Households with hard floors, rugs and pets want their floors kept clean daily without pushing a machine. They need a round robot vacuum cleaner with lidar that maps the rooms, drives under furniture, crosses door sills and short-pile carpet, works along walls, and returns to its dock by itself. It must notice obstacles anywhere around its front half and must not fall down stairs.

The owner empties the dust without turning the robot over, and clears wound hair without tools. Dust, hair and grit are normal; the robot works indoors and dry.

It must fit an existing dock. This offers 19 V at up to 1 A on two sprung contacts, 76 mm apart and 57 mm behind the robot's front edge, that reach 8 to 12 mm above the floor. The dock guides the robot in with an infrared beacon.

| Item | Target or limit |
|---|---|
| Volume | 60,000 a year |
| Rigid body, across | 375 mm at most |
| Height, lidar included | 110 mm at most |
| Mass | 3.0 kg at most |
| Travel speed | 0.3 m/s |
| Door sill | 20 mm |
| Sweeping reach past the rigid body | 40 mm at least |
| Powered pickup width | 130 mm at least |
| Dust capacity | 0.5 litre at least |
| Fan pressure, closed | 2,000 Pa at least |
| Supply and power when cleaning | 14.4 V nominal, 40 W |
| Run time on one charge | 50 min at least |
| Force at which an obstacle is sensed | 4 N at most |
| Lidar | 5 m range, 4 scans a second at least |
| Stair edge, met at full speed | stops before any wheel goes over |

**Design reasoning**

**What the floor asks**

The sill sets the wheels. At 2.7 kg the robot weighs 26.5 N, so a drive wheel carries 13.2 N at most. A 50 mm wheel meets a 20 mm step only 5 mm below its axle, which is nearly a wall. A 68 mm wheel meets it 14 mm below. The lever is then √(34² − 14²) = 31 mm, and the torque 13.2 × 0.031 = 0.41 N m. On carpet I allow a drag of a fifth of the weight: 5.3 N / 2 × 0.034 = 0.09 N m per wheel, continuously.

I steer with two driven wheels, 230 mm apart, and a caster in front. The battery lies 82 mm ahead of the axle, which keeps weight on the caster. The floor is 10 mm up, where the dock's contacts reach. A ramp round it rises to a bumper lip at 21 mm, so a 20 mm sill passes under the lip.

**Wheels that follow the ground**

The belly is 10 mm up, so it rides on a 20 mm sill, and wheels fixed to the chassis would then be lifted off the floor. Each wheel therefore sits on an arm 58.2 mm long that can drop 28 degrees, or 27 mm. The motor lies on the arm's pivot, so its mass does not swing and its lead only twists.

Four spur stages, 13:28, 13:33, 13:38 and 13:43, give 52.9:1. Three stages would need wheels of about 49 teeth, 30 mm across against 27 now, and a taller case. With three quarters of the torque getting through, the size 370 motor gives 0.003 × 52.9 × 0.75 = 0.12 N m; I rate it at 0.11, with a peak of 0.5. At 84 rpm the robot does 0.3 m/s. The last mesh carries 0.5 / 0.0129 = 39 N on teeth 4.8 mm wide, about 45 MPa with a form factor of 0.3. Acetal, the pinion's material, yields at about 65 MPa, so it bears a short peak; how many sills the teeth last is to be tested. In this train nylon and acetal gears alternate, so like never runs on like. The axle runs in a 686 ball bearing beside the wheel and a sintered bush at the far end.

A long tension spring presses each wheel down with about 7 N. The lighter wheel should carry nearly 9 N (an estimate, to be weighed), so at rest the arms lie on their upper stops and the robot stands level. The drag on carpet adds 2.65 × 34 / 58.2 = 1.55 N to the spring's push and uses up most of that margin, so the ride height there is to be tested. A switch on the cover reports a dropped wheel.

**Getting dirt to the bin**

The roller lies across the middle, 40 mm in diameter with blades 150 mm long. Between its chamber and the left wheel well there are 21.5 mm. A motor in line, 38 mm long plus 12 of shaft, would cost 28 mm of roller and leave 122, below the target. So the motor lies parallel, ahead of and above the roller. A 12:44 gear pair and a 16:28 toothed belt give 6.4:1 in a case that fits the gap. The roller turns at 1,250 rpm with 0.042 N m, which is 2.1 N at its tips; a jam shows as motor current.

The tips reach 1 mm below the floor line. On carpet a fixed roller would dig in, so roller, drive and guard form a deck on two trailing arms. It rests by its own weight and can rise 4.9 mm. The blades are swept in a V toward a throat 48 mm wide, and a ramp leads on into the bin.

Two side brushes work the walls. Their tips run 71 mm from hubs that lie 142 mm from the centre: 141.8 + 71 − 168.4 = 44 mm past the bumper's lip. Each has three 12:42 stages and turns inward at 130 rpm. Hair winds round their hubs too, and a screw there would call for a tool. So each hub sits on a square, and its lip snaps over a rubber ring in a groove of the shaft. On a plain neck the lip would push the ring ahead of it; the groove is 1.1 mm wide for a ring of 1, and its upper edge holds the ring back. The lip squeezes the ring by 0.3 mm in passing and should let go at a pull of 10 to 20 N (an estimate).

**A bin that leaves from behind**

A bin lifted out from above needs a lid in the deck, and with it an opening of some 150 × 100 mm just behind the turret, where the deck should be stiff. I draw the bin out of the rear instead, on two rails. Its plan of about 135 cm² times 5.1 cm is 0.69 litre. Filter, latch pocket, catch channel and ramp take 0.12, which leaves 0.57.

Air leaves through the bin's left wall. That wall slants by 6 degrees, so its gasket closes in the last 10 mm or so of travel and does not scrub along the bay. A bought 22 W blower, 2,500 Pa, sits beside the bin on rubber grommets and blows out through seven louvres.

**Seeing, touching, not falling**

The lidar head turns at 5 turns a second on a 6804 bearing. A motor under it would block the axis, which I need for the data light and the power coils. Slip rings would see 18,000 turns an hour. So the motor stands beside it and drives by a round belt, 5.8:1. A fixed guard covers the head. Laser and lens look out side by side, so each of its four posts blocks them one after the other and leaves two gaps of 11 degrees or more in the scan. The map fills in as the robot turns.

The bumper slides 3.9 mm. Two sprung arms hold it forward, and each draws a vane out of an optical switch at half travel. Each spring (0.33 N/mm, 6.1 mm compressed by then) gives 2.0 N; through levers of 23 and 32 mm the pair makes 2.9 N at the bumper. The dock receivers and proximity lamps will look through a dark window in it; so far only their board is drawn. A reflex sensor on its right side follows walls.

Three cliff sensors look down, one in front and two outside the tyres' tracks.

**Power and wiring**

Four 18650 cells in series hold 14.4 × 2.6 = 37 Wh. Laid flat they would take 74 × 69 mm of floor between caster and roller. Stacked two by two they take 37 × 69, which leaves room for the speaker and the deck's arms. The main board lies above, over caster and pack. Leads reach the main board in keyed plugs, and those to buttons and bumper have a loop, so the top lifts far enough to unplug them.

**Making it**

At 60,000 a year nearly every shaped piece is injection moulded. This asks for even walls (2.5 mm for shells, 2 for housings), draft, and shut-off edges that lean 3 degrees; the bumper's end gaps lean for that reason. The chassis is flame-retardant PC-ABS, since it holds battery and charger. Shell, bumper and bin are ABS, the gear cases of wheels and roller glass-filled nylon, those of the side brushes acetal. Axles and caster stem are cold headed, gaskets and foams die cut.

Nearly everything goes into the chassis from above: sensors, bumper arms, roller deck, wheel arms and covers, brush drives, fan, lidar, main board. The bin then slides in from behind and is held against its gaskets while the top, complete with bumper, comes down. The top takes seven screws from below. Roller, guard, battery and brushes go in last, from underneath, so they also come out first. The guard opens with two finger tabs, the caster pulls out, and the side brushes pull off.

**Check against the brief**

- Body 337 mm across and 97 mm high: met. Mass: 2.7 kg is taken from a similar robot; to be weighed.
- Speed 0.3 m/s: met (84 rpm; the motor gives 106). Short-pile carpet: 0.09 of 0.11 N m on an assumed drag; to be tested. Sweeping reach 44 mm, pickup 150 mm, dust 0.57 litre, fan 2,500 Pa: met.
- Sill of 20 mm: not shown. The lip clears it by 1 mm and the torque suffices (0.41 against 0.5 N m), but a square edge asks a friction of 31 / 14 = 2.2, and rubber gives about 1. The tyres' lugs must hook over the edge; if they don't, lugs or wheels must grow. Whether caster, roller guard and brush hubs, which hang 6 to 10 mm below the belly, get over it, is to be tested.
- Power: the blower leaves 18 W. At rated load roller and brushes take 12 × 1.1 = 13 W of it, and 5 W is hardly enough for wheels, lidar and computers. On carpet the blower must then slow down; at 2,000 Pa it needs about 16 W. Run time is 37.4 / 40 = 56 min at rated capacity and 40 W. Both are to be tested.
- Sensing force: 2.9 N head-on by calculation, plus friction. Blows at the bumper's far ends are to be tested. Missed at the turret: it has no collision switch, so an edge between 77 and 97 mm high is felt only as a stall, which must lie above the 5.3 N of drag on carpet. Before release its guard must give way on springs and work a switch at 4 N or less; the room this takes round the lidar head is to be worked out.
- Lidar, 6 m and 5 scans a second: met, apart from the posts' shadows.
- Stairs: the front sensor looks only 39 mm ahead of the caster's contact. Stopping from 0.3 m/s takes 0.3² / (2 × 0.039) = 1.2 m/s² with no delay; to be tested. Nothing looks behind, so the robot may reverse only over floor it has just crossed.
- Dock: two plates 76 mm apart, 57 mm behind the front edge, 9.6 mm above the floor: met. Homing on the beacon is to be tested once the receivers are in.
- Emptying without turning the robot over: met. Clearing hair without tools: met for roller and side brushes, which come off by hand. So does the caster, but its wheel stays on a pressed pin; unless fingers can clear that, the pin must pull out. How tight the brushes' hubs must sit, so that rug fringes don't take them, is to be tested.
- Volume: the processes suit 60,000 a year.

The model does not yet include the changes needed before release: it still has a fixed turret guard without a switch, unsealed brush shafts, and no dock receivers or proximity lamps.

Two weak spots stay open. The side brushes have neither seal nor slip clutch and rely on current cut-off; with grit about, their shafts need a seal. The caster trails by only 5 mm, so its stem must stay greased; how long the grease lasts is to be tested.

design.py (build123d, millimetres) builds the pieces and their assembly, and ends with product, the parts list, where each made piece names the folder of its shop programs. Its other words: bodies: what moves as one, the first standing still; joins: how the copies of a body hold; joints: a tree, each at 0 in the pose drawn; stops: copies that meet at the end of a range; couples: gears, screws, belts and cables; followers: pushed along until they touch; rolls: how it runs on the floor; springs: their two ends; cables: drawn only; order: each copy with the way it comes from, and how far; show: about six seconds of the product at work; along: threaded on before the wire is fixed; bends: pressed aside as the other moves; limbs: a latch, tab or flap that bends as part of its piece; yearly: how many are made in a year; spec: the ratings, loads, sizes and flows of such a product; drives: what moves each axis. Part 1 of 5:

FILE: design.py
"""Round robot vacuum cleaner with a lidar turret. The front faces -y; the robot's left is +x."""

import math

from build123d import *


SIDES = (1, -1)  # left, right


def pair(x, y):
    """A spot on the left and its mirror image on the right."""
    return [(side * x, y) for side in SIDES]


def polar(radius, degrees, about=(0, 0)):
    return about[0] + radius * math.cos(math.radians(degrees)), about[1] + radius * math.sin(math.radians(degrees))


# Mouldings and their screws
WALL, THIN = 2.5, 2  # large shells, small housings
DRAFT, LEAN = 1, 0.6  # degrees: low walls, tall walls and posts
SHUT_OFF = 3  # degrees: edges along which the halves of a mould shut on each other
PLAY = 0.2
BOSS, PILOT, CLEAR = 6.8, 2.3, 3.2  # for 2.9 tapping screws
SMALL_BOSS, SMALL_PILOT, SMALL_CLEAR = 4.8, 1.7, 2.4  # for 2.2 tapping screws
PILOT_DEPTH = 9.5
SLEEVE = 5.6  # the post that a flanged screw bears on
LEAD = 0.3  # chamfer at the mouth of a bore
PEG, PEG_PLAY = 2.2, 0.1  # moulded dowels
SLOT_PLAY = 0.8  # of two dowels far apart, one has a round hole and the other a slot, with so much more room toward each end
GATE_SINK = 0.6  # room for a gate's stub: below a face that runs, or in the piece beside it

# Body
BODY_R, PANEL_R = 164, 158
FLOOR_Z, SEAM_Z, DECK_Z, TOP_Z = 10, 24, 74.5, 77
INSIDE_Z, CEILING_Z = FLOOR_Z + WALL, DECK_Z - WALL
ROOT_Z = FLOOR_Z + 1  # ribs and posts start inside the floor
RIM_R, RIM_Z = 163.2, 76.6  # the rear rim round the panel
SHELL_END_Y, BUMPER_END_Y = 11, 1  # under the deck; both ends lean back toward their feet
SHELL_FOOT_Y = SHELL_END_Y + (CEILING_Z - SEAM_Z) * math.tan(math.radians(SHUT_OFF))
NOSE_R, NOSE_FLAT_R, FLAT_R, SILL_SLOPE = 160, 145.5, 148, 0.75  # the chassis behind the bumper, and its ramp for sills of 20
SHELL_SCREWS = [*pair(78, -119), *pair(72, -36), (-128, 72), (-112, 100), (68, 138)]
SHELL_SEAT_Z, SHELL_CLEAR = 26, 3.6
SHELL_DOWELS, SHELL_SOCKET = (SHELL_SCREWS[2], SHELL_SCREWS[4]), 6.8  # two of its posts locate it: one in a round socket, one in a slot
RIB_T, SHELL_RIB_Z = 1.4, 68.5
SHELL_RIBS = [((50, -136), (50, -60)), ((0, -98), (110, -98)), ((0, -61), (135, -61)), ((98, -97), (98, -32)), ((74, -25), (74, 48)), ((144, -40), (144, 50))]  # on the left
FLOOR_RIBS = [((72, -31), (103, -31)), ((80, -62), (80, -10)), ((54, -57), (103, -57)), ((21, -44), (21, -10)), ((50, -101), (88, -101))]
VENT_Y, VENT_W, VENT_H, VENT_LEVELS = 72.6, 22, 3, range(30, 61, 5)
PANEL_PEGS, STRIP_PEGS = pair(110, 0), pair(30, -137)

# Turret, control strip and buttons
TURRET = (0, -20)
TURRET_R, TURRET_TOP, FACE_D, FACE_T = 37, 97, 67, 0.5
SCAN_Z, SCAN_H, SCAN_W = 85.5, 10, 47  # the four windows
GUARD_TURN, GUARD_FOOT_R, GUARD_FOOT_Z, GUARD_WALL = 45, 39.2, 65.5, 3
GUARD_FLANGE_R, GUARD_FLANGE_T = 40.2, 1.5  # it stands on the deck, under the strip's collar
GUARD_SCREWS = [polar(GUARD_FOOT_R, GUARD_TURN + a, TURRET) for a in (0, 180)]
TURRET_HOLE_R, COLLAR_R, COLLAR_H = 37.6, 41, 1.4
STRIP_W, STRIP_BEVEL, TRIM_W, TRIM_H, SEAM = 88, 2.6, 1.6, 3, 0.1
PANEL_OPENING = STRIP_W + 2 * TRIM_W + 4 * SEAM
POWER_AT, POWER_D = (0, -121), 21
KEYS_AT, KEY_D = pair(26.3, -118), 16
BUTTONS = [(POWER_AT, POWER_D), *((at, KEY_D) for at in KEYS_AT)]
BUTTON_T, BUTTON_FOOT_Z, BUTTON_TRAVEL, TACT_H, TACT_STEM = 1.6, DECK_Z - 1.6, 0.25, 7, 3.5

# Bumper
BUMPER_R, BUMPER_TOP, BUMPER_FOOT, BUMPER_TRAVEL = 167.2, 76, 23, 3.9  # it then meets the edge of the deck
BUMPER_EDGE_R, LEDGE_R, LEDGE_Z = 162, 156.5, 69.8  # the ledge slides under the deck
WINDOW_TOP, WINDOW_ANGLE, WINDOW_LAP = 56, 47, 2.5
BUMPER_FOOT_Y = BUMPER_END_Y + (LEDGE_Z - BUMPER_FOOT) * math.tan(math.radians(SHUT_OFF))
LIP_R, LIP_Z = 168.4, BUMPER_FOOT - THIN
LIP_SCREWS = [polar(164.2, -90 + side * a) for side in SIDES for a in (56, 84)]
TABS, TAB_Z, TAB_W = pair(60, -131), 64, 12
PUSH_X, PUSH_Y = 62, -148.5  # ribs that the arms press on
ARM_AT, ARM_Z, ARM_NOSE_R = (30, -143), 31.5, 1.8
ARM_VANE_X, ARM_SPRING_X, ARM_SEAT_Y, ARM_BAR = 17, 23, -125, 3.4
SKID_X, SKID_Y = 152.5, -4.4  # ribs on which the bumper's ends slide
BUMPER_SPRING_Y = (ARM_AT[1] + ARM_BAR / 2, ARM_SEAT_Y)
ARM_SWING = math.degrees(BUMPER_TRAVEL / (PUSH_X - ARM_AT[0]))
ARM_STOP_X = 25  # from the pivot: a post that holds the arm while the bumper is off
WALL_EYE = (-159, -27, 42)  # the wall sensor looks out to the right

# Switches
SWITCH_T, SWITCH_PINS, SWITCH_HINGE, SWITCH_SWING = 5.8, 6.5, (-5.4, 5.3), 10.5  # lever microswitch 12.8 x 6.5 x 5.8
SWITCH_PRESSED = 5.3  # the long lever's tip: it switches at 7.5 +-1.1, meets its stop at 6.3, and bends for the rest
SWITCH_PEG = 1.9  # two pegs locate it and carry its load; adhesive keeps it on them
OPTO, OPTO_GAP, OPTO_DEPTH = (7, 5, 5.8), 3, 3.2  # slotted optical switch
BUMP_SWITCH_AT, BUMP_SWITCH_Z = (ARM_AT[0] + ARM_VANE_X, ARM_AT[1]), 22.6

# Springs: wire, outside diameter, active coils, free length
WHEEL_SPRING = (0.8, 7, 60, 62)  # close wound, with an initial tension of about 3 N; 7 N at the tyre, so that the robot's weight holds both arms on their stops
BUMPER_SPRING = (0.4, 5, 8, 21)
LATCH_SPRING = (0.5, 6, 8, 21)

# Gears
PRESSURE_ANGLE, SHIFT, ADDENDUM, BACKLASH = 20, 0.25, 0.92, 0.08
GEAR_Z = 2.5  # the first plane of gears above a case's outside
GEAR_PIN, GEAR_PIN_L, WHEEL_PIN_Z, BRUSH_PIN_Z, IDLER_PIN_Z = 2, 16, 0.7, 17.7, -2.4  # the pins are trapped in blind holes of case and lid
GEAR_RIM = 1.7  # under the teeth of a cored wheel
MOTOR_SEAT = 2.5  # under the heads of the M2.5 motor screws, which may enter 3 at most

# Wheel modules
TRACK, TYRE_D, TYRE_W, HUB_D, LUGS, LUG_H = 230, 68, 18, 58, 22, 2
AXLE_Y, AXLE_Z, DROP = 14, TYRE_D / 2, 28  # DROP: degrees that the arm swings
WHEEL_MODULE, WHEEL_PINION, WHEEL_TEETH = 0.6, 13, (28, 33, 38, 43)
WHEEL_SHAFTS = [sum(WHEEL_MODULE * (WHEEL_PINION + z) / 2 for z in WHEEL_TEETH[:k]) for k in range(5)]  # along the arm, from the motor
ARM_L = WHEEL_SHAFTS[-1]
PIVOT_Y = AXLE_Y - ARM_L
CASE_X, CASE_R, CASE_H = TRACK / 2 + TYRE_W / 2 + 1, 16, 13.6
GEAR_W, GEAR_L = 4.8, 10.6
AXLE_D, AXLE_SEAT, AXLE_END = 6, (GEAR_Z + GEAR_L - GEAR_W, GEAR_Z + GEAR_L + 0.1), 17
HUB_SEAT_D, HUB_SEAT_Z = 5.5, -6.6  # stepped down, so that its knurl (5.8 over the crests) passes the bearing
AXLE_PROFILE = [(0, -AXLE_END), (HUB_SEAT_D / 2 - 0.4, -AXLE_END), (HUB_SEAT_D / 2, 0.4 - AXLE_END), (HUB_SEAT_D / 2, HUB_SEAT_Z), (AXLE_D / 2, HUB_SEAT_Z + 0.7),
                (AXLE_D / 2, 0.5), (3.8, 0.5), (3.8, AXLE_SEAT[0]), (AXLE_D / 2, AXLE_SEAT[0]),
                (AXLE_D / 2, AXLE_SEAT[1]), (1.97, AXLE_SEAT[1]), (1.97, AXLE_END), (1.6, AXLE_END + 0.4), (0, AXLE_END + 0.4)]
AXLE_KNURLS = [(0.5 - AXLE_END, -7), (AXLE_SEAT[0] + 0.5, AXLE_SEAT[1] - 0.2)]  # under the hub and the gear
CASE_SCREWS, CASE_PEGS = [(x, side * 13) for x in (17, 49) for side in SIDES], [(33.5, side * 13) for side in SIDES]
JOURNAL_D, STUB_D = 28, 8  # the pivot: round the motor, and on the lid
HORN_W, HORN_EYE, HORN_REACH, EYE_T = 4.4, (6.5, 31), 9, 2.4  # as it stands at full drop: behind and above the pivot
WELL_X, WELL_Y, WELL_CORNER = (102.5, 145), (-64, 52), 1.5
ROOF_Z, HOOD_R, HOOD_X = 52.6, 37.4, 127
COVER_SCREWS, COVER_EAR_T = [(110, 54.5), (136, 54.5), (124, -66.5)], 3
COVER_DOWELS, DOWEL_D, DOWEL_H = COVER_SCREWS[1:], 4.6, 1.2  # hollow dowels round two of the screws
COVER_SLOT = 0.5  # the front one lies in a slot, with so much more room toward each end
SPRING_X, SPRING_POST_Y, SPRING_Z = CASE_X + CASE_H - EYE_T / 2, 41, 64.5
DROP_SWITCH_AT = (119, PIVOT_Y + HORN_W / 2 + SWITCH_PRESSED)
WHEEL_MOTOR = (24.4, 31, 2, 8, 6.2, 8.5, 2.5)  # size 370: can, length, shaft, shaft's length, boss, screws from the middle, thread

# Caster
CASTER, TRAIL, CASTER_D, CASTER_W = (0, -116), 5, 18, 12
CASTER_WELL_R, CASTER_ROOF_Z, CASTER_TOWER_Z, CASTER_FINGER_L, FORK_TOP = 20, 30, 46, 9, 28.6
STEM_D, STEM_FOOT, STEM_TOP, STEM_COLLAR = 4, -6.6, 20, (7, 1.3)  # from the collar, which is pressed home on the fork
STEM_TAPER_Z, STEM_HEAD = CASTER_TOWER_Z - CASTER_FINGER_L - FORK_TOP, 3.2  # it tapers between the tower's fingers
STEM_NECK, STEM_GROOVE = 2.6, (CASTER_TOWER_Z - FORK_TOP - 1.4, CASTER_TOWER_Z - FORK_TOP + 0.1)  # they snap in here
STEM_PROFILE = [(0, STEM_FOOT), (STEM_D / 2 - 0.4, STEM_FOOT), (STEM_D / 2, STEM_FOOT + 0.4), (STEM_D / 2, 0), (STEM_COLLAR[0] / 2, 0), (STEM_COLLAR[0] / 2, STEM_COLLAR[1]),
                (STEM_D / 2, STEM_COLLAR[1]), (STEM_D / 2, STEM_TAPER_Z), (STEM_HEAD / 2, STEM_GROOVE[0] - 0.1), (STEM_HEAD / 2, STEM_TOP - 1), (STEM_HEAD / 2 - 0.5, STEM_TOP), (0, STEM_TOP)]

# Side brushes
BRUSH_AT, BRUSH_R, BRUSH_POSE = (112, -87), 71, {1: 16, -1: -103}
BRUSH_HUB_R, BRUSH_ARM_R, BRUSH_Z, BRUSH_SQUARE = 12, 23, (2.6, 9.5), 5.2
BRUSH_NECK_R, BRUSH_NOSE_Z, BRUSH_RING_Z, BRUSH_LIP_R = 1.6, 4.7, 5.22, 2.3  # the shaft carries an O-ring in a groove above its nose, and the hub's lip snaps over that
TUFT_D, TUFT_BORE, TUFT_ROOT_R, TUFT_ROOT_Z, TUFT_DIP = 3.2, 3.3, 14, 7.3, 14  # free, the tips would reach 7 below the floor
BRUSH_MODULE, BRUSH_PINION, BRUSH_TEETH = 0.5, 12, 42
BRUSH_STEP = BRUSH_MODULE * (BRUSH_PINION + BRUSH_TEETH) / 2
BRUSH_CASE_R, BRUSH_CASE_Z, BRUSH_LID_Z, BRUSH_WALL = 13.2, 19.5, 33, 1.6
BRUSH_PLANES, BRUSH_GEAR_W = (21.6, 25.4, 29.2), 3.3
BRUSH_SCREWS = [(20, 17), (20, -17), (3 * BRUSH_STEP + 20, 0)]  # from the brush toward its motor
BRUSH_PEGS = [polar(10.4, side * 45, (3 * BRUSH_STEP, 0)) for side in SIDES]  # inside the case's round end
BRUSH_MOTOR = (32, 19.5, 2, 6, 6.2, 8.5, 2.5)  # size 500

# Roller
ROLLER_Y, ROLLER_Z, ROLLER_D, ROLLER_L = 20, 19, 40, 156  # its tips are bent 1 against a hard floor
CORE_D, CORE_L, CORE_BORE, BLADE_SWEEP = 24, 150, 12, 7
BLADE_ROOT, BLADE_STATIONS = CORE_D / 2 + 0.4, [(CORE_L / 2 - 0.1) * k / 2 for k in range(-2, 3)]
SLOT_FLOOR, SLOT_NECK, SLOT_W, SLOT_MOUTH = 8.4, 10.4, 4, 2.2
SLOT_GROOVE = 1.8  # along the slot's floor: it passes the gate's stub on a blade
ROLLER_SQUARE, END_CAP, END_CAP_W, END_CAP_L = 5, 15.6, 36, 8
FELT_WASHER, SCRAPER = (3.2, 14, 1.5), (CORE_L, 9.6, 1)
ROLLER_TILT, GUARD_TILT = 6.5, 7  # degrees, on their way in
CHAMBER_R, CHAMBER_X, ARCH_D = 21.5, ROLLER_L / 2 + 1, 14  # the arch in its end wall passes the drive
FLOAT_Y, FLOAT_X, FLOAT_ARM, FLOAT_PIN, FLOAT = -36, 48, 3, 5, 5  # the brush deck trails on two arms; FLOAT degrees lift the roller by 4.9
FLOAT_SCREWS, FLOAT_SEAT_Z, FLOAT_RESTS = pair(58.6, FLOAT_Y), ROLLER_Z + FLOAT_PIN / 2 + 0.15, pair(62, 46.4)
FLOAT_GROOVE_END = 3  # from the screw, whose flange keeps the pivot in its groove
MOUTH_FRONT, MOUTH_REAR, MOUTH_RIM_Z, CHEEK_X = -8, 44.7, 15.5, 27  # its opening in the chassis, and the walls beside its hood
THROAT_W, THROAT_Z = 48, (36, 53)
LUG_X, TAB_X, TAB_ROOT_X, CLIP_W, CLIP_Z, TAB_T = 52, 41, 62, 10, 12, 1.75  # the guard's two lugs and two finger tabs, and the sills of their windows
STOP_W, STOP_T, STOP_H, STOP_LEAD = 6, 1.5, 2.8, 0.7  # its two stops, which swing up behind the housing's front wall
ROLLER_MODULE, ROLLER_PINION, ROLLER_TEETH, BELT_PITCH, BELT_W, BELT_TEETH, PULLEY_TEETH = 0.6, 12, 44, 2, 6, 55, (28, 16)
BELT_SPAN, BELT_ANGLE, BELT_Z = 32.78, 106, 11.6
IDLER_AT = polar(BELT_SPAN, BELT_ANGLE)  # ahead of and above the roller's axis
ROLLER_MOTOR_AT = polar(ROLLER_MODULE * (ROLLER_PINION + ROLLER_TEETH) / 2, 180, IDLER_AT)
DRIVE_H, DRIVE_FEET, DRIVE_SCREWS = 15.6, pair(24, 7), [(11.6, 14), (-17, 5), (4, 43)]
ROLLER_MOTOR = (27.7, 37.8, 2.3, 12, 10, 8, 2.5)  # size 385

# Bin
BIN_CORNER, BIN_X, BIN_WEDGE, BIN_Z = (47, 58), -98, 6, (INSIDE_Z + PLAY, 66.1)  # the left wall slants, so that it closes on its gasket
BIN_WALL, BIN_GAP, BAY_TOP, LINTEL_Z, BIN_TRAVEL = 2.2, 2.9, 58, 70, 125
RAILS_X, RAIL_END_Y, RAIL_MOUTHS_Y, RAIL_RAMP = (-90, 41), 59.8, (106, 134), (6, 1.8)
OUTLET_Y, OUTLET_Z = (24, 56), (18, 31)  # along the slanted wall
FILTER_SEAT_X, FILTER_X, FILTER_Y, FILTER_T, PREFILTER_T, FILTER_GASKET_T = -7, -8.9, (19, 79), 12, 5, 3  # the prefilter's foam presses the gasket in by a third
GASKET_T, GASKET_W = 4, 3
FILTER_TAB = (-11, -6, 10, 6)  # across the filter, its reach and its height: a grip that lies in a notch, and keys it
FILTER_SLOT_X = FILTER_SEAT_X - FILTER_T - PREFILTER_T - 0.3
LID_Z, LID_GASKET_T = 67.5, 2  # its gasket is squeezed by 0.6, on a band 1.3 wide
LID_HINGES_X, LID_AXIS, LID_OPEN, KNUCKLE_R, KNUCKLE_W = (-72, 34), (55.3, 63.8), 100, 2.4, 8
LID_STOP_Z = LID_AXIS[1] - KNUCKLE_R * math.tan(math.radians(LID_OPEN / 2))
CATCH_ANGLE, CATCH_Z, CATCH_W, CATCH_SWING, LID_CHANNEL, CHANNEL_W = 14, 51.5, 12, 4, 7, 17  # the thumb catch lies in a channel of the rear wall
BARB_Y, CATCH_FOOT_Z = 0.25, CATCH_Z - 11
CATCH_WINDOW = (BARB_Y - (LID_Z - CATCH_Z) * math.tan(math.radians(SHUT_OFF)), 1.35)  # in the lid: the mould forms the barb through it
CATCH_UNDERSIDE = [(BARB_Y, CATCH_Z), (BARB_Y, CATCH_Z - 0.5), (1.5, CATCH_Z - 3), (4.6, CATCH_FOOT_Z + 2), (4.65, CATCH_FOOT_Z)]
LID_RIBS = [((-90, 66), (38, 66)), ((-90, 66), (-90, 122)), ((-90, 118), (16, 118)), ((-62, 142.3), (48, 142.3)), ((16, 66), (16, 142.3)), ((-37, 66), (-37, 143.5))]  # keep it flat on its gasket
LID_RIB_H, LATCH_PLAY = 8, 0.5  # the inlet gasket holds the latch on its catch; the bin goes in so much further, for the latch to rise
LATCH_W, LATCH_Y, LATCH_Z, LATCH_TRAVEL, LATCH_SEAT_Z = 25, (150, 160), 48, 2.6, 32
LATCH_SPRING_AT, LATCH_SPRING_Z = (0, sum(LATCH_Y) / 2), (LATCH_SEAT_Z, LATCH_Z)
CAP_X, CAP_Y = LATCH_W / 2 + 1.5, LATCH_Y[0] - 1.5
MAGNET_AT = (-85, 28)  # across, high
INLET_OPENING, OUTLET_OPENING = (THROAT_W, THROAT_Z[1] - THROAT_Z[0]), (OUTLET_Y[1] - OUTLET_Y[0] + 2, OUTLET_Z[1] - OUTLET_Z[0])
FLAP = (INLET_OPENING[0] + 3, INLET_OPENING[1] + 8, 0.5)
FILTER_Z = (BIN_Z[0] + BIN_WALL + 1, BIN_Z[1])
PREFILTER = (FILTER_Y[1] - FILTER_Y[0], LID_Z - LID_GASKET_T - FILTER_Z[0], PREFILTER_T)
FILTER_GASKET_W = 3
FILTER_OPENING = tuple(size - 2 * FILTER_GASKET_W for size in PREFILTER[:2])

# Fan
FAN_AT, FAN_R, FAN_Z, FAN_H, FAN_INLET = (88, 94), 30, 36, 18, 28
FAN_SCREWS = [polar(35.5, a, FAN_AT) for a in (0, 110, 260)]
FAN_MOUTH_X, DUCT_Z, GROMMET_H = 121, 34, 8
SNOUT_W, SNOUT_Y, FUNNEL_L = 19.8, FAN_AT[1] - FAN_R + 10.1, 9
FAN_SEAL, EXHAUST_FOAM = (FAN_INLET + 1, FAN_INLET + 10, 3), (23.2, 36.2, 4)

# Lidar
LIDAR_Z, LIDAR_R, LIDAR_SPAN, LIDAR_MOTOR_Z = 56, 33, 46, 61
LIDAR_SCREWS = [(36, 6), *pair(38, -18), (-64, 0)]  # from the turret's axis
WIRE_FORKS = [((45, -18), (53, -18)), ((-70.5, 0), (-77.5, 0))]  # pairs of pegs that keep wires off belt and rotor
ROTOR_Z, ROTOR_R, ROTOR_TOP, CORD_D, CORD_Z, CORD_R = 66.2, 30.4, 92, 2, 68.6, (29, 5)
ROTOR_FACE_Z, COIL_LEAD_Y, TOOTH_R = CORD_Z - 0.6, -5.2, (26.4, 27.8)
TEETH, TOOTH_W, INDEX_W = 15, 5.2, 2.4  # the one narrow tooth marks the scan's zero
LIDAR_BOARD_Z, LIDAR_BOARD_X, LIDAR_BOARD_Y, LIDAR_BOARD_SCREWS = 48.4, 22, (-17, 12), pair(18, 7)
SWITCH_LEAD_AT, SWITCH_PADS, COIL_PADS = (5.5, -sum(TOOTH_R) / 2), [(19 - 3 * k, -14.5) for k in range(4)], pair(1.5, COIL_LEAD_Y)
DRUM_SCREWS, HEAD_SCREWS = [polar(23, a) for a in (30, 150, 270)], [polar(22, a) for a in (0, 180)]
PULLEY_BORE, PULLEY_D, PULLEY_L, PULLEY_GROOVE = 2.03, 11, 6, (2.4, 4.8)  # the groove: from the lower end
LIDAR_MOTOR = (24.4, 12.3, 2, 8, 6, 8.5, 2)  # size 300

# Battery, sensors and boards
CELL_D, PACK_L, BATTERY_Y, BAY_L, BAY_W, BAY_ROOF_Z = 18.4, 69, -68, 80, 39, 50.4
PACK_SOCKET_AT, PACK_SOCKET, BATTERY_PAD = (37.1, -56.6), (4.8, 13.8), (60, 30, 3)
PACK_X, PACK_Z, BATTERY_PAD_Z = -3, BAY_ROOF_Z - CELL_D, 11.6  # the pad, squeezed by a third, holds the pack against the roof
DOOR_L, DOOR_W, DOOR_SCREWS, DOOR_SEAT_Z = 105, 46, pair(46.5, BATTERY_Y), 14.4
PLATES, PLATE_W, PLATE_L, PLATE_PAD, PLATE_T, PLATE_TAB, PLATE_FOLD = pair(38, -111), 15, 20, 18, 0.4, 6, 3
CLIFF_AT, CLIFF_Z, CLIFF_L, CLIFF_W = [(131.5, -73.6, 45), (0, -150, 0), (-131.5, -73.6, -45)], 22, 15, 6  # x, y, turn: the outer two lie outside the tyres' tracks
SPEAKER_AT = (0, -26)
BOARD_T, MAIN_Z, MAIN_X, MAIN_Y, MAIN_CORNER = 1.6, 58, 68, (-140, -64), 20
MAIN_SCREWS, MAIN_RESTS = [*pair(60, -70), *pair(13, -126)], pair(58, -112)
KEY_BOARD_Z, KEY_BOARD_L, KEY_BOARD_Y = TOP_Z - BUTTON_T - TACT_H - BOARD_T, 88, (-134, -103)
KEY_SCREWS = [*pair(39.5, -118), *pair(13.5, -107.5)]
EYE_BOARD_Z, EYE_BOARD_L, EYE_BOARD_Y, EYE_SCREWS = 46.4, 104, (-161.5, -146), pair(24, -157.5)
SOCKET_PITCH, SOCKET_REACH = 2, 6.25  # JST PH, side entry: from the pins to the mouth
FINE_PITCH, FINE_REACH, FINE_H = 1.25, 4.45, 3.5  # Molex PicoBlade, side entry
SOCKETS = {  # ways, middle of the row of pins, turn (0: the mouth faces the front). Like plugs have like pins, and a blank way sets the others apart
    "roller": (2, (32, MAIN_Y[1] - SOCKET_REACH), 180),
    "fan": (5, (20, MAIN_Y[1] - SOCKET_REACH), 180), "lidar": (9, (-15, MAIN_Y[1] - SOCKET_REACH), 180),
    "left wheel": (8, (MAIN_X - SOCKET_REACH, -86), 90), "right wheel": (8, (SOCKET_REACH - MAIN_X, -86), -90),
    "left brush": (2, (MAIN_X - SOCKET_REACH, -100), 90), "right brush": (2, (SOCKET_REACH - MAIN_X, -100), -90),
    "left cliff": (4, (MAIN_X - SOCKET_REACH, -110), 90), "right cliff": (4, (SOCKET_REACH - MAIN_X, -110), -90),
    "left bump": (4, (42, MAIN_Y[0] + SOCKET_REACH), 0), "right bump": (4, (-42, MAIN_Y[0] + SOCKET_REACH), 0),
    "charge": (3, (32, MAIN_Y[0] + SOCKET_REACH), 0),
    "front cliff": (4, (2, MAIN_Y[0] + SOCKET_REACH), 0), "keys": (6, (-12, MAIN_Y[0] + SOCKET_REACH), 0),
}
FINE_SOCKETS = {"speaker": (2, (-38, MAIN_Y[1] - FINE_REACH), 180), "bin": (3, (-47, MAIN_Y[1] - FINE_REACH), 180), "eyes": (8, (17.2, MAIN_Y[0] + FINE_REACH), 0)}
WAYS = {2: "Two", 3: "Three", 4: "Four", 5: "Five", 6: "Six", 8: "Eight", 9: "Nine"}
KEY_SOCKET_AT, EYE_SOCKET_AT, EYES = (-12, KEY_BOARD_Y[0] + 3.8), (0, EYE_BOARD_Y[1] - SOCKET_REACH), pair(14, -155.5)
WALL_SOCKET_AT, LIDAR_SOCKET_AT = (3.8 - EYE_BOARD_L / 2, -150), (-6, LIDAR_BOARD_Y[0] + SOCKET_REACH)
POWER_PITCH, POWER_REACH, POWER_PEG = 3, 8.9, 4.32  # Molex Micro-Fit 3.0, side entry: from its pins to its mouth, and to its peg
POWER_SOCKET_AT = (46, MAIN_Y[1] - POWER_REACH)

# Frames of the sub-assemblies
WEDGE = Location((*BIN_CORNER, 0), (0, 0, -BIN_WEDGE))  # x out of the bin's slanted wall, y along it
ARM_FRAME = {s: Location(Plane((s * CASE_X, PIVOT_Y, AXLE_Z), x_dir=(0, 1, 0), z_dir=(s, 0, 0))) for s in SIDES}
BRUSH_FRAME = {s: Location((s * BRUSH_AT[0], BRUSH_AT[1], 0), (0, 0, 90 + 90 * s)) for s in SIDES}
DRIVE_FRAME = Location(Plane((CHAMBER_X + THIN, ROLLER_Y, ROLLER_Z), x_dir=(0, 1, 0), z_dir=(1, 0, 0)))
ROLLER_FRAME = Location((0, ROLLER_Y, ROLLER_Z))
LIDAR_FRAME = Location((*TURRET, 0))
CLIFF_FRAMES = [Location((x, y, 0), (0, 0, turn)) for x, y, turn in CLIFF_AT]
CATCH_FRAME = Rot(0, 0, CATCH_ANGLE) * Pos(0, RIM_R - LID_CHANNEL)  # on the floor of the channel, with y pointing out
SNOUT_FRAME = Location(Plane((FAN_MOUTH_X, SNOUT_Y, FAN_Z + FAN_H / 2), x_dir=(0, 1, 0), z_dir=(1, 0, 0)))
ADD, CUT, KEEP = Mode.ADD, Mode.SUBTRACT, Mode.INTERSECT


# ---------------------------------------------------------------- features; each acts on the piece being built

def level(z):
    return Plane.XY.offset(z)


def spot(frame, x=0, y=0, z=0):
    """A point of a sub-assembly, in the frame that holds it."""
    return tuple(round(v, 3) for v in (frame * Pos(x, y, z)).position)


def drafted(amount, angle=DRAFT, mode=ADD, sketch=None, at=None, mirrored=False, end=0):
    """Extrudes a level sketch with draft: it narrows on its way (and widens, if the angle is negative). end: the radius round its far face."""
    solids = []
    for solid in extrude(sketch, amount, dir=(0, 0, 1), mode=Mode.PRIVATE).solids():
        if angle:
            start = solid.faces().sort_by(Axis.Z)[0 if amount > 0 else -1].center()
            walls = [face for face in solid.faces() if abs(face.normal_at().Z) < 0.5]
            solid = solid.draft(walls, Plane(start, z_dir=(0, 0, amount)), angle)
        if end:
            solid = solid.fillet(end, solid.faces().sort_by(Axis.Z)[-1 if amount > 0 else 0].edges())
        solids += [solid.moved(place) for place in at or [Location()]]
    add(solids + [solid.mirror(Plane.YZ) for solid in solids if mirrored], mode=mode)


def outline(points):
    """A polygon as a level face; a third number rounds that corner."""
    face = Face(Wire.make_polygon([p[:2] for p in points]))
    for x, y, radius in (p for p in points if len(p) == 3):
        face = face.fillet_2d(radius, [face.vertices().sort_by_distance((x, y, 0))[0]])
    return face if face.normal_at().Z > 0 else -face


def plate(points, z0, z1, angle=DRAFT, mode=ADD, **more):
    """A drafted prism whose outline lies at z0."""
    drafted(z1 - z0, angle, mode, outline(points).moved(Pos(0, 0, z0)), **more)


def block(x0, x1, y0, y1, z0, z1, angle=DRAFT, mode=ADD, r=0, **more):
    plate([(x, y, r) if r else (x, y) for x, y in ((x0, y0), (x1, y0), (x1, y1), (x0, y1))], z0, z1, angle, mode, **more)


def posts(spots, d, z0, z1, angle=DRAFT, mode=ADD, end=0):
    """Round posts of diameter d at z0."""
    drafted(z1 - z0, angle, mode, Face(Wire.make_circle(d / 2, level(z0))), at=[Pos(*s) for s in spots], end=end)


def pilots(spots, d, z0, z1):
    """Cored holes for tapping screws, which enter at z0."""
    holes(spots, d, z0, z1, LEAN)


def seats(spots, d, mouth, floor, land=2.2, angle=DRAFT):
    """Bores that are straight for a land at their floor, then drafted, with a lead-in at their mouth."""
    way = math.copysign(1, mouth - floor)
    r = d / 2 + (abs(mouth - floor) - land) * math.tan(math.radians(angle))
    turned([(0, floor), (d / 2, floor), (d / 2, floor + way * land), (r, mouth - way * 0.3), (r + 0.3, mouth), (0, mouth)], CUT, [Pos(*s) for s in spots])


def bores(spots, d, mouth, floor, lead=LEAD):
    """Straight bores with a lead-in at their mouth."""
    way = math.copysign(lead, mouth - floor)
    turned([(0, floor), (d / 2, floor), (d / 2, mouth - way), (d / 2 + lead, mouth), (0, mouth)], CUT, [Pos(*s) for s in spots])


def slotted(at, toward, d, play, z0, z1, angle=0, lead=0):
    """A hole that has play along the line to another spot; lead: a lead-in at z0."""
    heading = math.degrees(math.atan2(toward[1] - at[1], toward[0] - at[0]))
    shape = lambda r: link(polar(play, heading, at), r, polar(-play, heading, at), r).moved(Pos(0, 0, z0))
    drafted(z1 - z0, angle, CUT, shape(d / 2))
    if lead:
        drafted(math.copysign(lead, z1 - z0), 45, CUT, shape(d / 2 + lead))


def pegs(spots, root, tip, d=PEG, lead=0.5):
    """Moulded dowels with a pointed end."""
    way = math.copysign(lead, tip - root)
    turned([(0, root), (d / 2, root), (d / 2 - 0.01 * abs(tip - root), tip - way), (d / 2 - lead, tip), (0, tip)], at=[Pos(*s) for s in spots])


def ribs(lines, z0, z1):
    """Ribs along x or y, and their mirror images."""
    for (x0, y0), (x1, y1) in lines:
        block(x0 - RIB_T / 2, x1 + RIB_T / 2, y0 - RIB_T / 2, y1 + RIB_T / 2, z0, z1, mirrored=True)


def holes(spots, d, z0, z1, angle=0, end=0):
    posts(spots, d, z0, z1, angle, CUT, end)


def turned(profile, mode=ADD, at=None, arc=360):
    """Revolves a profile of (radius, height) about z; a part of a turn is centred on the front."""
    solid = revolve(Plane.XZ * outline(profile), Axis.Z, arc, mode=Mode.PRIVATE).solid()
    solid = solid.rotate(Axis.Z, -90 - arc / 2 if arc < 360 else 0)
    add([solid.moved(place) for place in at or [Location()]], mode=mode)


def across(profile, x0, x1, mode=ADD, **more):
    """Extrudes a profile of (y, z) along x."""
    solid = Solid.extrude(Plane.YZ.offset(x0) * outline(profile), (x1 - x0, 0, 0))
    add([solid.moved(place) for place in more.get("at", [Location()])], mode=mode)


def rod(d, start, end, mode=ADD):
    way = Vector(end) - Vector(start)
    add(Solid.make_cylinder(d / 2, way.length, Plane(start, z_dir=way)), mode=mode)


def side_core(width, height, radius, start, way, length, flat=(0, 0, 1)):
    """What a slide of the mould takes out of a wall: it widens along its way out."""
    with BuildPart() as core:
        block(-height / 2, height / 2, -width / 2, width / 2, 0, length, -LEAN, r=radius)
    return core.part.moved(Location(Plane(start, x_dir=flat, z_dir=way)))


def pin_core(d, x, y, z, half):
    """What a slide's pin takes out along x, on its way out from the middle; it has a lead-in at its mouth."""
    with BuildPart() as core:
        turned([(0, -half - 0.3), (d / 2, -half - 0.3), (d / 2, half - LEAD), (d / 2 + 2 * LEAD, half + LEAD), (0, half + LEAD)])
    return core.part.moved(Location(Plane((x, y, z), z_dir=(math.copysign(1, x), 0, 0))))


def ring(bore, outside, length, z=0):
    with BuildPart() as part:
        turned([(bore / 2, z), (outside / 2, z), (outside / 2, z + length), (bore / 2, z + length)])
    return part.part


def link(a, ra, b, rb):
    """The outline round two circles."""
    heading = math.degrees(math.atan2(b[1] - a[1], b[0] - a[0]))
    spread = math.degrees(math.acos((ra - rb) / math.dist(a, b)))
    a1, a2, b1, b2 = (polar(r, heading + s * spread, c) for c, r in ((a, ra), (b, rb)) for s in SIDES)
    return Face(Wire([Edge.make_line(a2, b2), Edge.make_three_point_arc(b2, polar(rb, heading, b), b1),
                      Edge.make_line(b1, a1), Edge.make_three_point_arc(a1, polar(ra, heading + 180, a), a2)]))


def gear_teeth(count, module, z0, z1):
    """Involute spur teeth, one of them on +x; pinions are shifted out and wheels in. Gives the root radius."""
    shift, pressure = SHIFT if count < 17 else -SHIFT, math.radians(PRESSURE_ANGLE)
    pitch = module * count / 2
    base, root, tip = pitch * math.cos(pressure), pitch - module * (1.25 - shift), pitch + module * (ADDENDUM + shift)
    start = base if base > root + 0.1 else root

    def half(r):
        roll = math.acos(base / max(r, base))
        thick = (math.pi / 2 + 2 * shift * math.tan(pressure)) / count - BACKLASH / 4 / pitch
        return math.degrees(thick + math.tan(pressure) - pressure - math.tan(roll) + roll)

    edges, step = [], 360 / count
    for a in (k * step for k in range(count)):
        for s in SIDES:
            edges.append(Edge.make_three_point_arc(*(polar(r, a + s * half(r)) for r in (start, 0.6 * start + 0.4 * tip, tip))))
            if start > root:
                edges.append(Edge.make_line(polar(root, a + s * half(start)), polar(start, a + s * half(start))))
        edges.append(Edge.make_line(polar(tip, a - half(tip)), polar(tip, a + half(tip))))
        edges.append(Edge.make_line(polar(root, a + half(start)), polar(root, a + step - half(start))))
    drafted(z1 - z0, 0, sketch=Face(Wire(edges)).moved(Pos(0, 0, z0)))
    return root


def meshed(turn, heading, driver, follower):
    """The turn of a gear that meshes with one at that turn, seen from which it lies along heading."""
    return heading + 180 + 180 / follower - (turn - heading) * driver / follower


# ---------------------------------------------------------------- shell, panel and turret

def bay_outline(left, front, slant):
    """The bin's three straight sides, moved out by so much each, and carried on past the rear."""
    y0, y1 = BIN_CORNER[1] - front, BODY_R + 10
    x0, x1 = (BIN_CORNER[0] + slant + (y - BIN_CORNER[1]) * math.tan(math.radians(BIN_WEDGE)) for y in (y0, y1))
    return [(BIN_X - left, y0), (x0, y0), (x1, y1), (BIN_X - left, y1)]


def shell_front(top):
    """What lies ahead of the skirt's ends, up to that height."""
    with BuildPart() as front:
        across([(-2 * BODY_R, SEAM_Z), (SHELL_FOOT_Y, SEAM_Z), (SHELL_END_Y, CEILING_Z), *([(SHELL_END_Y + 0.1, top)] if top > CEILING_Z else []), (-2 * BODY_R, top)], -2 * BODY_R, 2 * BODY_R)
    return front.part


def shell_mouth():
    """The mouth of the bin bay, as a slide takes it out of the skirt"""
    with BuildPart() as mouth:
        plate(bay_outline(1.1, 0, 1.1), SEAM_Z, LINTEL_Z, LEAN)
        turned([(0, SEAM_Z), (BODY_R - WALL, SEAM_Z), (RIM_R - WALL, CEILING_Z), (0, CEILING_Z)], CUT)
    return mouth.part


def shell_vents():
    return [side_core(VENT_W, VENT_H, 1, (FAN_MOUTH_X + 11, VENT_Y, z), (1, 0, 0), 26) for z in VENT_LEVELS]


def floated(y, z):
    """A point of the brush deck, when that is lifted to its stop."""
    return spot(Pos(0, FLOAT_Y, ROLLER_Z) * Rot(FLOAT, 0, 0), 0, y - FLOAT_Y, z - ROLLER_Z)[1:]


def shell_body():
    bulkhead, lintel = BIN_CORNER[1] - BIN_GAP, THROAT_Z[1]
    hood_y, hood_z = floated(bulkhead - 2.2, lintel + THIN)
    with BuildPart() as shell:
        turned([(0, DECK_Z), (PANEL_R + 0.4, DECK_Z), (PANEL_R + 0.5, RIM_Z), (RIM_R - 1.8, RIM_Z), (RIM_R, RIM_Z - 2.2, 2),
                (BODY_R, SEAM_Z), (BODY_R - WALL, SEAM_Z), (RIM_R - WALL, CEILING_Z, WALL / 2), (0, CEILING_Z)])
        with BuildPart(mode=CUT):  # the bumper takes the place of the skirt in front
            add(shell_front(TOP_Z))
            holes([(0, 0)], 2 * PANEL_R, SEAM_Z - 1, TOP_Z)
        block(-20, 20, -BODY_R, 0.3 - PANEL_R, CEILING_Z, DECK_Z, 0, CUT)  # a flat keeps the gate's stub off the bumper
        for x in (BIN_X + 20, BIN_CORNER[0] - 20):  # ribs that hold the bin down
            block(x - 0.7, x + 0.7, BIN_CORNER[1] - 4, 130, CEILING_Z, LINTEL_Z)
        block(BIN_X, BIN_CORNER[0], hood_y + 0.2, hood_y + 1.7, CEILING_Z, CEILING_Z - 6)
        with BuildPart():  # lintel of the throat: its front follows the path of the floating hood
            across([(bulkhead + 0.1, lintel), (bulkhead + 0.3, CEILING_Z), (hood_y + 0.4, CEILING_Z), (hood_y + 0.5, hood_z), (bulkhead - 1.5, lintel + 1.4), (bulkhead - 1.45, lintel)], -THROAT_W, THROAT_W)
            block(0.1 - THROAT_W / 2, THROAT_W / 2 - 0.1, ROLLER_Y, BIN_CORNER[1], lintel, CEILING_Z, -LEAN, KEEP)
        block(-RIB_T / 2, RIB_T / 2, hood_y - 4, hood_y + 1, hood_z, CEILING_Z, -LEAN, at=[Pos(*p) for p in pair(THROAT_W / 2 - 4, 0)])  # the brush deck's upper stops
        block(CHEEK_X + 0.2, CHEEK_X + 1.8, MOUTH_REAR, hood_y + 1.2, BAY_TOP + 0.1, CEILING_Z, -LEAN, mirrored=True)  # props that carry a load on the turret
        with BuildPart(mode=CUT):
            across([(hood_y + 2.1, DECK_Z), (hood_y + 2.2, hood_z + 0.5), (bulkhead - 2.5, hood_z - 2), (bulkhead - 1.6, hood_z - 2), (bulkhead - 1.4, DECK_Z)], -THROAT_W, THROAT_W)
            block(THIN - THROAT_W / 2, THROAT_W / 2 - THIN, ROLLER_Y, BIN_CORNER[1], lintel, DECK_Z, -LEAN, KEEP)
        block(-7.5, 7.5, LATCH_Y[0], LATCH_Y[1] + 1, CEILING_Z, LINTEL_Z, 0, CUT)
        block(-8, 8, LATCH_Y[1], LATCH_Y[1] + 2, CEILING_Z, LINTEL_Z, 0)  # the bin's latch catches behind this
        ribs(SHELL_RIBS, CEILING_Z, SHELL_RIB_Z)
        posts(SHELL_SCREWS, 6.4, SHELL_SEAT_Z, CEILING_Z, -LEAN)
        pilots(SHELL_SCREWS, PILOT, SHELL_SEAT_Z, SHELL_SEAT_Z + PILOT_DEPTH)
        holes(SHELL_SCREWS, 4.4, DECK_Z, SHELL_SEAT_Z + PILOT_DEPTH + 1.5, LEAN)
        posts(TABS, 8, TAB_Z + THIN + PLAY, CEILING_Z, -DRAFT)
        posts(TABS, SLEEVE, TAB_Z - PLAY, TAB_Z + THIN + PLAY, 0)
        pilots(TABS, PILOT, TAB_Z - PLAY, CEILING_Z + 0.5)
        posts(GUARD_SCREWS, 10, GUARD_FOOT_Z - THIN, CEILING_Z, -DRAFT)
        holes(GUARD_SCREWS, 6.4, GUARD_FOOT_Z - 0.1, DECK_Z, -DRAFT)
        holes(GUARD_SCREWS, CLEAR, GUARD_FOOT_Z - THIN, GUARD_FOOT_Z)
        # room for the gates of turret guard and top panel
        block(GUARD_FOOT_R, GUARD_FOOT_R + 3.2 + GATE_SINK, -1.3, 1.3, DECK_Z, DECK_Z - 1.8, 0, CUT, at=[LIDAR_FRAME * Rot(0, 0, GUARD_TURN)])
        block(-6, 6, PANEL_R - 1, PANEL_R + GATE_SINK + SEAM, DECK_Z, RIM_Z, 0, CUT)
        for left, right in (PANEL_PEGS, STRIP_PEGS):
            bores([left], PEG + PEG_PLAY, DECK_Z, CEILING_Z)
            slotted(right, left, PEG + PEG_PLAY, SLOT_PLAY, DECK_Z, CEILING_Z, lead=LEAD)
        posts(KEY_SCREWS, SMALL_BOSS, KEY_BOARD_Z + BOARD_T, CEILING_Z, -DRAFT)
        pilots(KEY_SCREWS, SMALL_PILOT, KEY_BOARD_Z + BOARD_T, DECK_Z)
        holes([TURRET], 2 * TURRET_HOLE_R, CEILING_Z - 0.8, DECK_Z, -DRAFT)
        for at, d in BUTTONS:
            holes([at], d + 2.6, CEILING_Z, DECK_Z)
    return shell.part


def make_upper_shell():
    with BuildPart() as shell:
        add(shell_body())
        add(shell_mouth(), mode=CUT)
        add(shell_vents(), mode=CUT)  # exhaust louvres
    return shell.part


def strip_outline(width):
    """A U about the turret that runs out past the front."""
    return link(TURRET, width / 2, (0, -2 * PANEL_R), width / 2)


def trim_gate_room(mode=ADD):
    """Under the panel's edge, at the crown of the U."""
    crown = TURRET[1] + PANEL_OPENING / 2
    block(-2, 2, crown - 2, crown + GATE_SINK, DECK_Z, DECK_Z + 1.3, SHUT_OFF, mode)


def make_top_panel():
    with BuildPart() as panel:
        with BuildSketch(level(DECK_Z)):
            Circle(PANEL_R)
            add(strip_outline(PANEL_OPENING), mode=CUT)
        extrude(amount=TOP_Z - DECK_Z)
        chamfer(panel.edges().group_by(Axis.Z)[-1].sort_by(SortBy.LENGTH)[-1], 0.6)
        pegs(PANEL_PEGS, DECK_Z, CEILING_Z + 0.3)
        trim_gate_room(CUT)
    return panel.part


def make_trim():
    with BuildPart() as trim:
        with BuildSketch(level(DECK_Z)):
            add(strip_outline(STRIP_W + 2 * TRIM_W + 2 * SEAM))
            add(strip_outline(STRIP_W + 2 * SEAM), mode=CUT)
            Circle(PANEL_R, mode=KEEP)
        extrude(amount=TRIM_H)
        fillet([e for e in trim.edges().group_by(Axis.Z)[-1] if e.length > 10], 0.6)
        block(STRIP_W / 2, STRIP_W / 2 + GATE_SINK, -90, -82, DECK_Z, DECK_Z + 1.6, 0, CUT)  # room for the strip's gate
    return trim.part


def make_control_strip():
    with BuildPart() as strip:
        with BuildSketch(level(DECK_Z)):
            add(strip_outline(STRIP_W))
        extrude(amount=TOP_Z - DECK_Z)
        top = strip.faces().sort_by(Axis.Z)[-1]
        chamfer(top.edges(), STRIP_BEVEL, 0.6, reference=top)
        turned([(0, DECK_Z), (PANEL_R, DECK_Z), (PANEL_R, TOP_Z - 0.7), (PANEL_R - 1, TOP_Z + 0.3), (0, TOP_Z + 0.3)], KEEP)
        turned([(0, TOP_Z), (COLLAR_R, TOP_Z), (TURRET_HOLE_R + 0.8, TOP_Z + COLLAR_H), (0, TOP_Z + COLLAR_H)], at=[LIDAR_FRAME])
        holes([TURRET], 2 * TURRET_HOLE_R, DECK_Z, TOP_Z + COLLAR_H, -DRAFT)
        holes([TURRET], 2 * (GUARD_FLANGE_R + 0.3), DECK_Z, DECK_Z + GUARD_FLANGE_T + 0.1, DRAFT)
        pegs(STRIP_PEGS, DECK_Z, CEILING_Z + 0.3)
        for at, d in BUTTONS:
            bore = d / 2 + PLAY
            turned([(0, DECK_Z), (bore, DECK_Z), (bore, TOP_Z - 0.4), (bore + 0.4, TOP_Z), (0, TOP_Z)], CUT, [Pos(*at)])
    return strip.part


def button(d):
    under, r = TOP_Z - BUTTON_T, d / 2
    with BuildPart() as cap:
        turned([(0, TOP_Z - 0.3), (r - 2, TOP_Z - 0.3), (r - 0.7, TOP_Z), (r - 0.05, TOP_Z, 0.4), (r, DECK_Z - 0.5), (r + 0.98, DECK_Z - 0.5), (r + 1, BUTTON_FOOT_Z),
                (r - 1.2, BUTTON_FOOT_Z), (r - 1.2, under), (0, under)])
        posts([(0, 0)], TACT_STEM + 2.4, under, under - 2.5, 0)
        holes([(0, 0)], TACT_STEM + 0.1, under, under - 2.5)  # sits on the stem of a 6 x 6 tactile switch; the strip traps the flange
        block(r + 1 - GATE_SINK, r + 2, -r, r, BUTTON_FOOT_Z, DECK_Z, 0, CUT)  # a flat keeps the gate's stub off the deck
    return cap.part


def make_power_button():
    return button(POWER_D)


def make_side_button():
    return button(KEY_D)


def guard_windows():
    return [side_core(SCAN_W, SCAN_H, 2.5, (*polar(24, a), SCAN_Z), (*polar(1, a), 0), 16) for a in range(0, 360, 90)]

def guard_body():
    seat, foot, flange, inner, feet = TURRET_TOP - FACE_T, CEILING_Z - 0.5, DECK_Z + GUARD_FLANGE_T, TURRET_R - GUARD_WALL, pair(GUARD_FOOT_R, 0)
    with BuildPart() as guard:
        turned([(0, seat), (FACE_D / 2 + 0.1, seat), (FACE_D / 2 + 0.1, TURRET_TOP), (FACE_D / 2 + 0.8, TURRET_TOP), (TURRET_R, TURRET_TOP - 3.2, 1.5), (TURRET_R + 0.2, flange),
                (GUARD_FLANGE_R - 0.05, flange), (GUARD_FLANGE_R, DECK_Z), (TURRET_HOLE_R - 0.15, DECK_Z), (TURRET_HOLE_R - 0.2, foot + 0.5), (TURRET_HOLE_R - 0.7, foot),
                (inner + 0.25, foot), (inner, seat - GUARD_WALL - 1), (inner - 1, seat - GUARD_WALL), (0, seat - GUARD_WALL)])
        posts(feet, 6.2, DECK_Z, GUARD_FOOT_Z)  # drawn down into cups of the deck
        pilots(feet, PILOT, GUARD_FOOT_Z, DECK_Z - 0.9)
    return guard.part


def make_turret_guard():
    with BuildPart() as guard:
        add(guard_body())
        add(guard_windows(), mode=CUT)
    return guard.part


def make_cap_face():
    with BuildPart() as face:
        posts([(0, 0)], FACE_D, 0, FACE_T, 0)
    return face.part


# ---------------------------------------------------------------- bumper

def bumper_r(z):
    """The outside of the bumper's wall at that height."""
    return BUMPER_R - (z - BUMPER_FOOT) * math.tan(math.radians(LEAN))


def window_sector(inset, mode=KEEP, foot=BUMPER_FOOT, top=LEDGE_Z):
    """Between the window's ends, moved in by so much; they lean toward each other from its middle height up"""
    lean = (foot - (BUMPER_FOOT + WINDOW_TOP) / 2) * math.tan(math.radians(SHUT_OFF))
    apex = (0, -(inset + lean) / math.sin(math.radians(WINDOW_ANGLE)))
    plate([apex, *(polar(2 * BUMPER_R, -90 + side * WINDOW_ANGLE, apex) for side in SIDES)], foot, top, SHUT_OFF, mode)


def bumper_ends():
    """Cuts off what lies behind the bumper's ends."""
    block(-2 * BUMPER_R, 2 * BUMPER_R, BUMPER_FOOT_Y, 2 * BUMPER_R, BUMPER_FOOT, BUMPER_TOP, -SHUT_OFF, CUT)


def lip_frames():
    """One for each screw of the lip, with -y pointing outward."""
    return [Location((x, y, 0), (0, 0, math.degrees(math.atan2(x, -y)))) for x, y in LIP_SCREWS]


def wall_eye_core():
    x, y, z = WALL_EYE
    return side_core(CLIFF_W + 2 * PLAY, CLIFF_L + 2 * PLAY, 0.5, (x - 1.5, y, z), (-1, 0, 0), 8)


def make_bumper():
    with BuildPart() as bumper:
        add(bumper_body())
        add(wall_eye_core(), mode=CUT)
    return bumper.part


def bumper_body():
    ledge_top, lap_r, lap_top = LEDGE_Z + THIN, bumper_r(WINDOW_TOP) - WALL / 2, WINDOW_TOP + WINDOW_LAP
    (tab_x, tab_y), (eye_x, eye_y, eye_z), rib_foot = TABS[0], WALL_EYE, SEAM_Z + 1
    with BuildPart() as bumper:
        turned([(BUMPER_R, BUMPER_FOOT), (bumper_r(LEDGE_Z), LEDGE_Z, 4), (BUMPER_EDGE_R + 1.4, BUMPER_TOP, 0.8), (BUMPER_EDGE_R, BUMPER_TOP), (BUMPER_EDGE_R - 0.1, ledge_top),
                (LEDGE_R, ledge_top), (LEDGE_R, LEDGE_Z), (bumper_r(LEDGE_Z) - WALL, LEDGE_Z, WALL / 2), (BUMPER_R - WALL, BUMPER_FOOT)], arc=190)
        bumper_ends()
        with BuildPart(mode=CUT):  # the window, with a rebate along its top
            turned([(0, BUMPER_FOOT), (LIP_R, BUMPER_FOOT), (LIP_R, WINDOW_TOP), (lap_r, WINDOW_TOP), (lap_r, lap_top), (0, lap_top)])
            window_sector(0)
        with BuildPart():  # ribs for the sprung arms, which also back the window
            block(PUSH_X - 1.2, PUSH_X + 1.2, PUSH_Y - 8, PUSH_Y - 0.08, rib_foot, LEDGE_Z, -LEAN, mirrored=True)
            across([(PUSH_Y - 1.6, rib_foot), (PUSH_Y + 0.4, ARM_Z - 2.2), (PUSH_Y + 0.4, rib_foot)], -BUMPER_R, BUMPER_R, CUT)  # a ramp pushes the arms back as the top comes down
            turned([(0, SEAM_Z), (BUMPER_R - WALL - 0.9, SEAM_Z), (BUMPER_R - WALL - 0.5, lap_top), (lap_r - 0.2, lap_top), (lap_r - 0.2, LEDGE_Z), (0, LEDGE_Z)], KEEP)
        with BuildPart():  # slotted tabs
            block(tab_x - TAB_W / 2, tab_x + TAB_W / 2, -BUMPER_R, tab_y + 6, TAB_Z, LEDGE_Z, -DRAFT, r=5, mirrored=True)
            turned([(0, TAB_Z), (LEDGE_R + 1.9, TAB_Z), (LEDGE_R + THIN, LEDGE_Z), (LEDGE_R, LEDGE_Z), (LEDGE_R - 0.1, TAB_Z + THIN), (0, TAB_Z + THIN)], KEEP)
            with BuildSketch(level(TAB_Z)):
                add([link((x, y), SLEEVE / 2 + 0.15, (x, y - BUMPER_TRAVEL - 0.4), SLEEVE / 2 + 0.15) for x, y in TABS])
            drafted(THIN, 0, CUT)
        block(SKID_X, BUMPER_R - WALL + 0.4, SKID_Y - 0.6, SKID_Y + 0.6, SEAM_Z + PLAY, LEDGE_Z, -LEAN, mirrored=True)
        for y in (eye_y + side * (CLIFF_W / 2 + 1.2) for side in SIDES):  # seat of the wall sensor
            block(-math.sqrt((BUMPER_R - WALL + 0.4) ** 2 - y * y), eye_x - 0.1, y - 0.6, y + 0.6, eye_z - 10, LEDGE_Z, -LEAN)
        plate([(-1.9, -1.4), (1.9, -1.4), (1.9, 2, 1.6), (-1.9, 2, 1.6)], BUMPER_FOOT, LEDGE_Z, -LEAN, at=lip_frames())
        pilots(LIP_SCREWS, SMALL_PILOT, BUMPER_FOOT, BUMPER_FOOT + 7)
        posts(EYE_SCREWS, 4.2, EYE_BOARD_Z + BOARD_T, LEDGE_Z, -LEAN)
        pilots(EYE_SCREWS, SMALL_PILOT, EYE_BOARD_Z + BOARD_T, EYE_BOARD_Z + BOARD_T + 8)
    return bumper.part


def make_bumper_window():
    foot, top, lap_r, lap_top = BUMPER_FOOT + 0.15, WINDOW_TOP - 0.1, bumper_r(WINDOW_TOP) - WALL / 2 - 0.1, WINDOW_TOP + WINDOW_LAP - 0.1
    with BuildPart() as window:
        turned([(BUMPER_R, foot + 0.08), (bumper_r(top), top - 0.04), (lap_r, top), (lap_r, lap_top - 0.04), (bumper_r(lap_top) - WALL, lap_top), (bumper_r(foot) - WALL, foot)], arc=2 * WINDOW_ANGLE + 4)
        window_sector(0.1)
    return window.part


def make_bumper_lip():
    inner, top = BUMPER_R - WALL, BUMPER_FOOT + 1.5
    with BuildPart() as lip:
        turned([(inner, LIP_Z), (LIP_R - 1, LIP_Z), (LIP_R - 0.05, LIP_Z + 1), (LIP_R, top), (BUMPER_R + 0.15, top), (BUMPER_R + 0.15, BUMPER_FOOT), (inner, BUMPER_FOOT)], arc=190)
        block(-200, 200, BUMPER_FOOT_Y, 50, LIP_Z, top, 0, CUT)
        plate([(-3.2, -1.5), (3.2, -1.5), (3.2, 2.8, 2), (-3.2, 2.8, 2)], LIP_Z, BUMPER_FOOT, 0, at=lip_frames())  # ears for its screws
        holes(LIP_SCREWS, SMALL_CLEAR, LIP_Z, BUMPER_FOOT)
        block(-8, 8, 0.4 - BUMPER_R, 1 - inner, BUMPER_FOOT, BUMPER_FOOT - GATE_SINK, 0, CUT)  # room for the window's gate
    return lip.part


def make_bumper_arm():
    reach, nose_y, vane = PUSH_X - ARM_AT[0], PUSH_Y + ARM_NOSE_R - ARM_AT[1], ARM_Z - BUMP_SWITCH_Z - OPTO[2] + OPTO_DEPTH - 0.6
    with BuildPart() as arm:
        with BuildSketch(level(-2.5)):
            add(link((0, 0), ARM_BAR / 2, (reach - 1, 0), ARM_BAR / 2))
            add(link((reach, nose_y), ARM_NOSE_R, (reach - 1, 0), ARM_BAR / 2 - 0.1))
        extrude(amount=5)
        posts([(0, 0)], SLEEVE + 4, -3, 3, 0)
        for way in SIDES:  # a vane on each face, so that one arm serves both sides; it leaves the beam at half travel
            block(ARM_VANE_X - 0.6, ARM_VANE_X + 0.6, -0.9, 1.4, way * 2.5, way * vane)
        rod(BUMPER_SPRING[1] - 1.2, (ARM_SPRING_X, 0, 0), (ARM_SPRING_X, ARM_BAR / 2 + 4, 0))
        holes([(0, 0)], SLEEVE + 0.3, -3, 3)
    return arm.part

# ---------------------------------------------------------------- chassis

def sill_z(radius, flat=FLAT_R):
    """The underside of the ramp that runs round the chassis."""
    return FLOOR_Z + (radius - flat) * SILL_SLOPE


def underside(radius, flat):
    """From the edge of the flat floor, up the ramp, to the top of the rim."""
    return [(flat, FLOOR_Z), (radius - 0.1, sill_z(radius - 0.1, flat)), (radius, SEAM_Z)]


def chassis_walls():
    """The wheel wells, the bin bay and the caster well, before their openings are cut."""
    (well_in, well_out), (well_front, well_rear), front = WELL_X, WELL_Y, BIN_CORNER[1] - BIN_GAP - 1.6
    corner, rear, inside = (spot(WEDGE, *p)[:2] for p in ((BIN_GAP + 1.8, -4), (BIN_GAP + 1.8, 91.5), (0, 91.5)))
    with BuildPart() as walls:
        block(well_in, well_out, well_front, well_rear, AXLE_Z, ROOT_Z, -LEAN, r=3, mirrored=True)
        block(well_in + THIN, well_out - THIN, well_front + THIN, PIVOT_Y + 8, AXLE_Z, ROOT_Z, LEAN, CUT, r=WELL_CORNER, mirrored=True)
        plate([(BIN_X - 2.8, front, 3), (corner[0], front, 3), rear, inside, (BIN_X + 2, 122), (BIN_X - 2.8, 122)], BAY_TOP, ROOT_Z, -LEAN)
        posts([CASTER], 2 * (CASTER_WELL_R + WALL), ROOT_Z, CASTER_ROOF_Z + WALL, end=1.5 * WALL)
    return walls.part
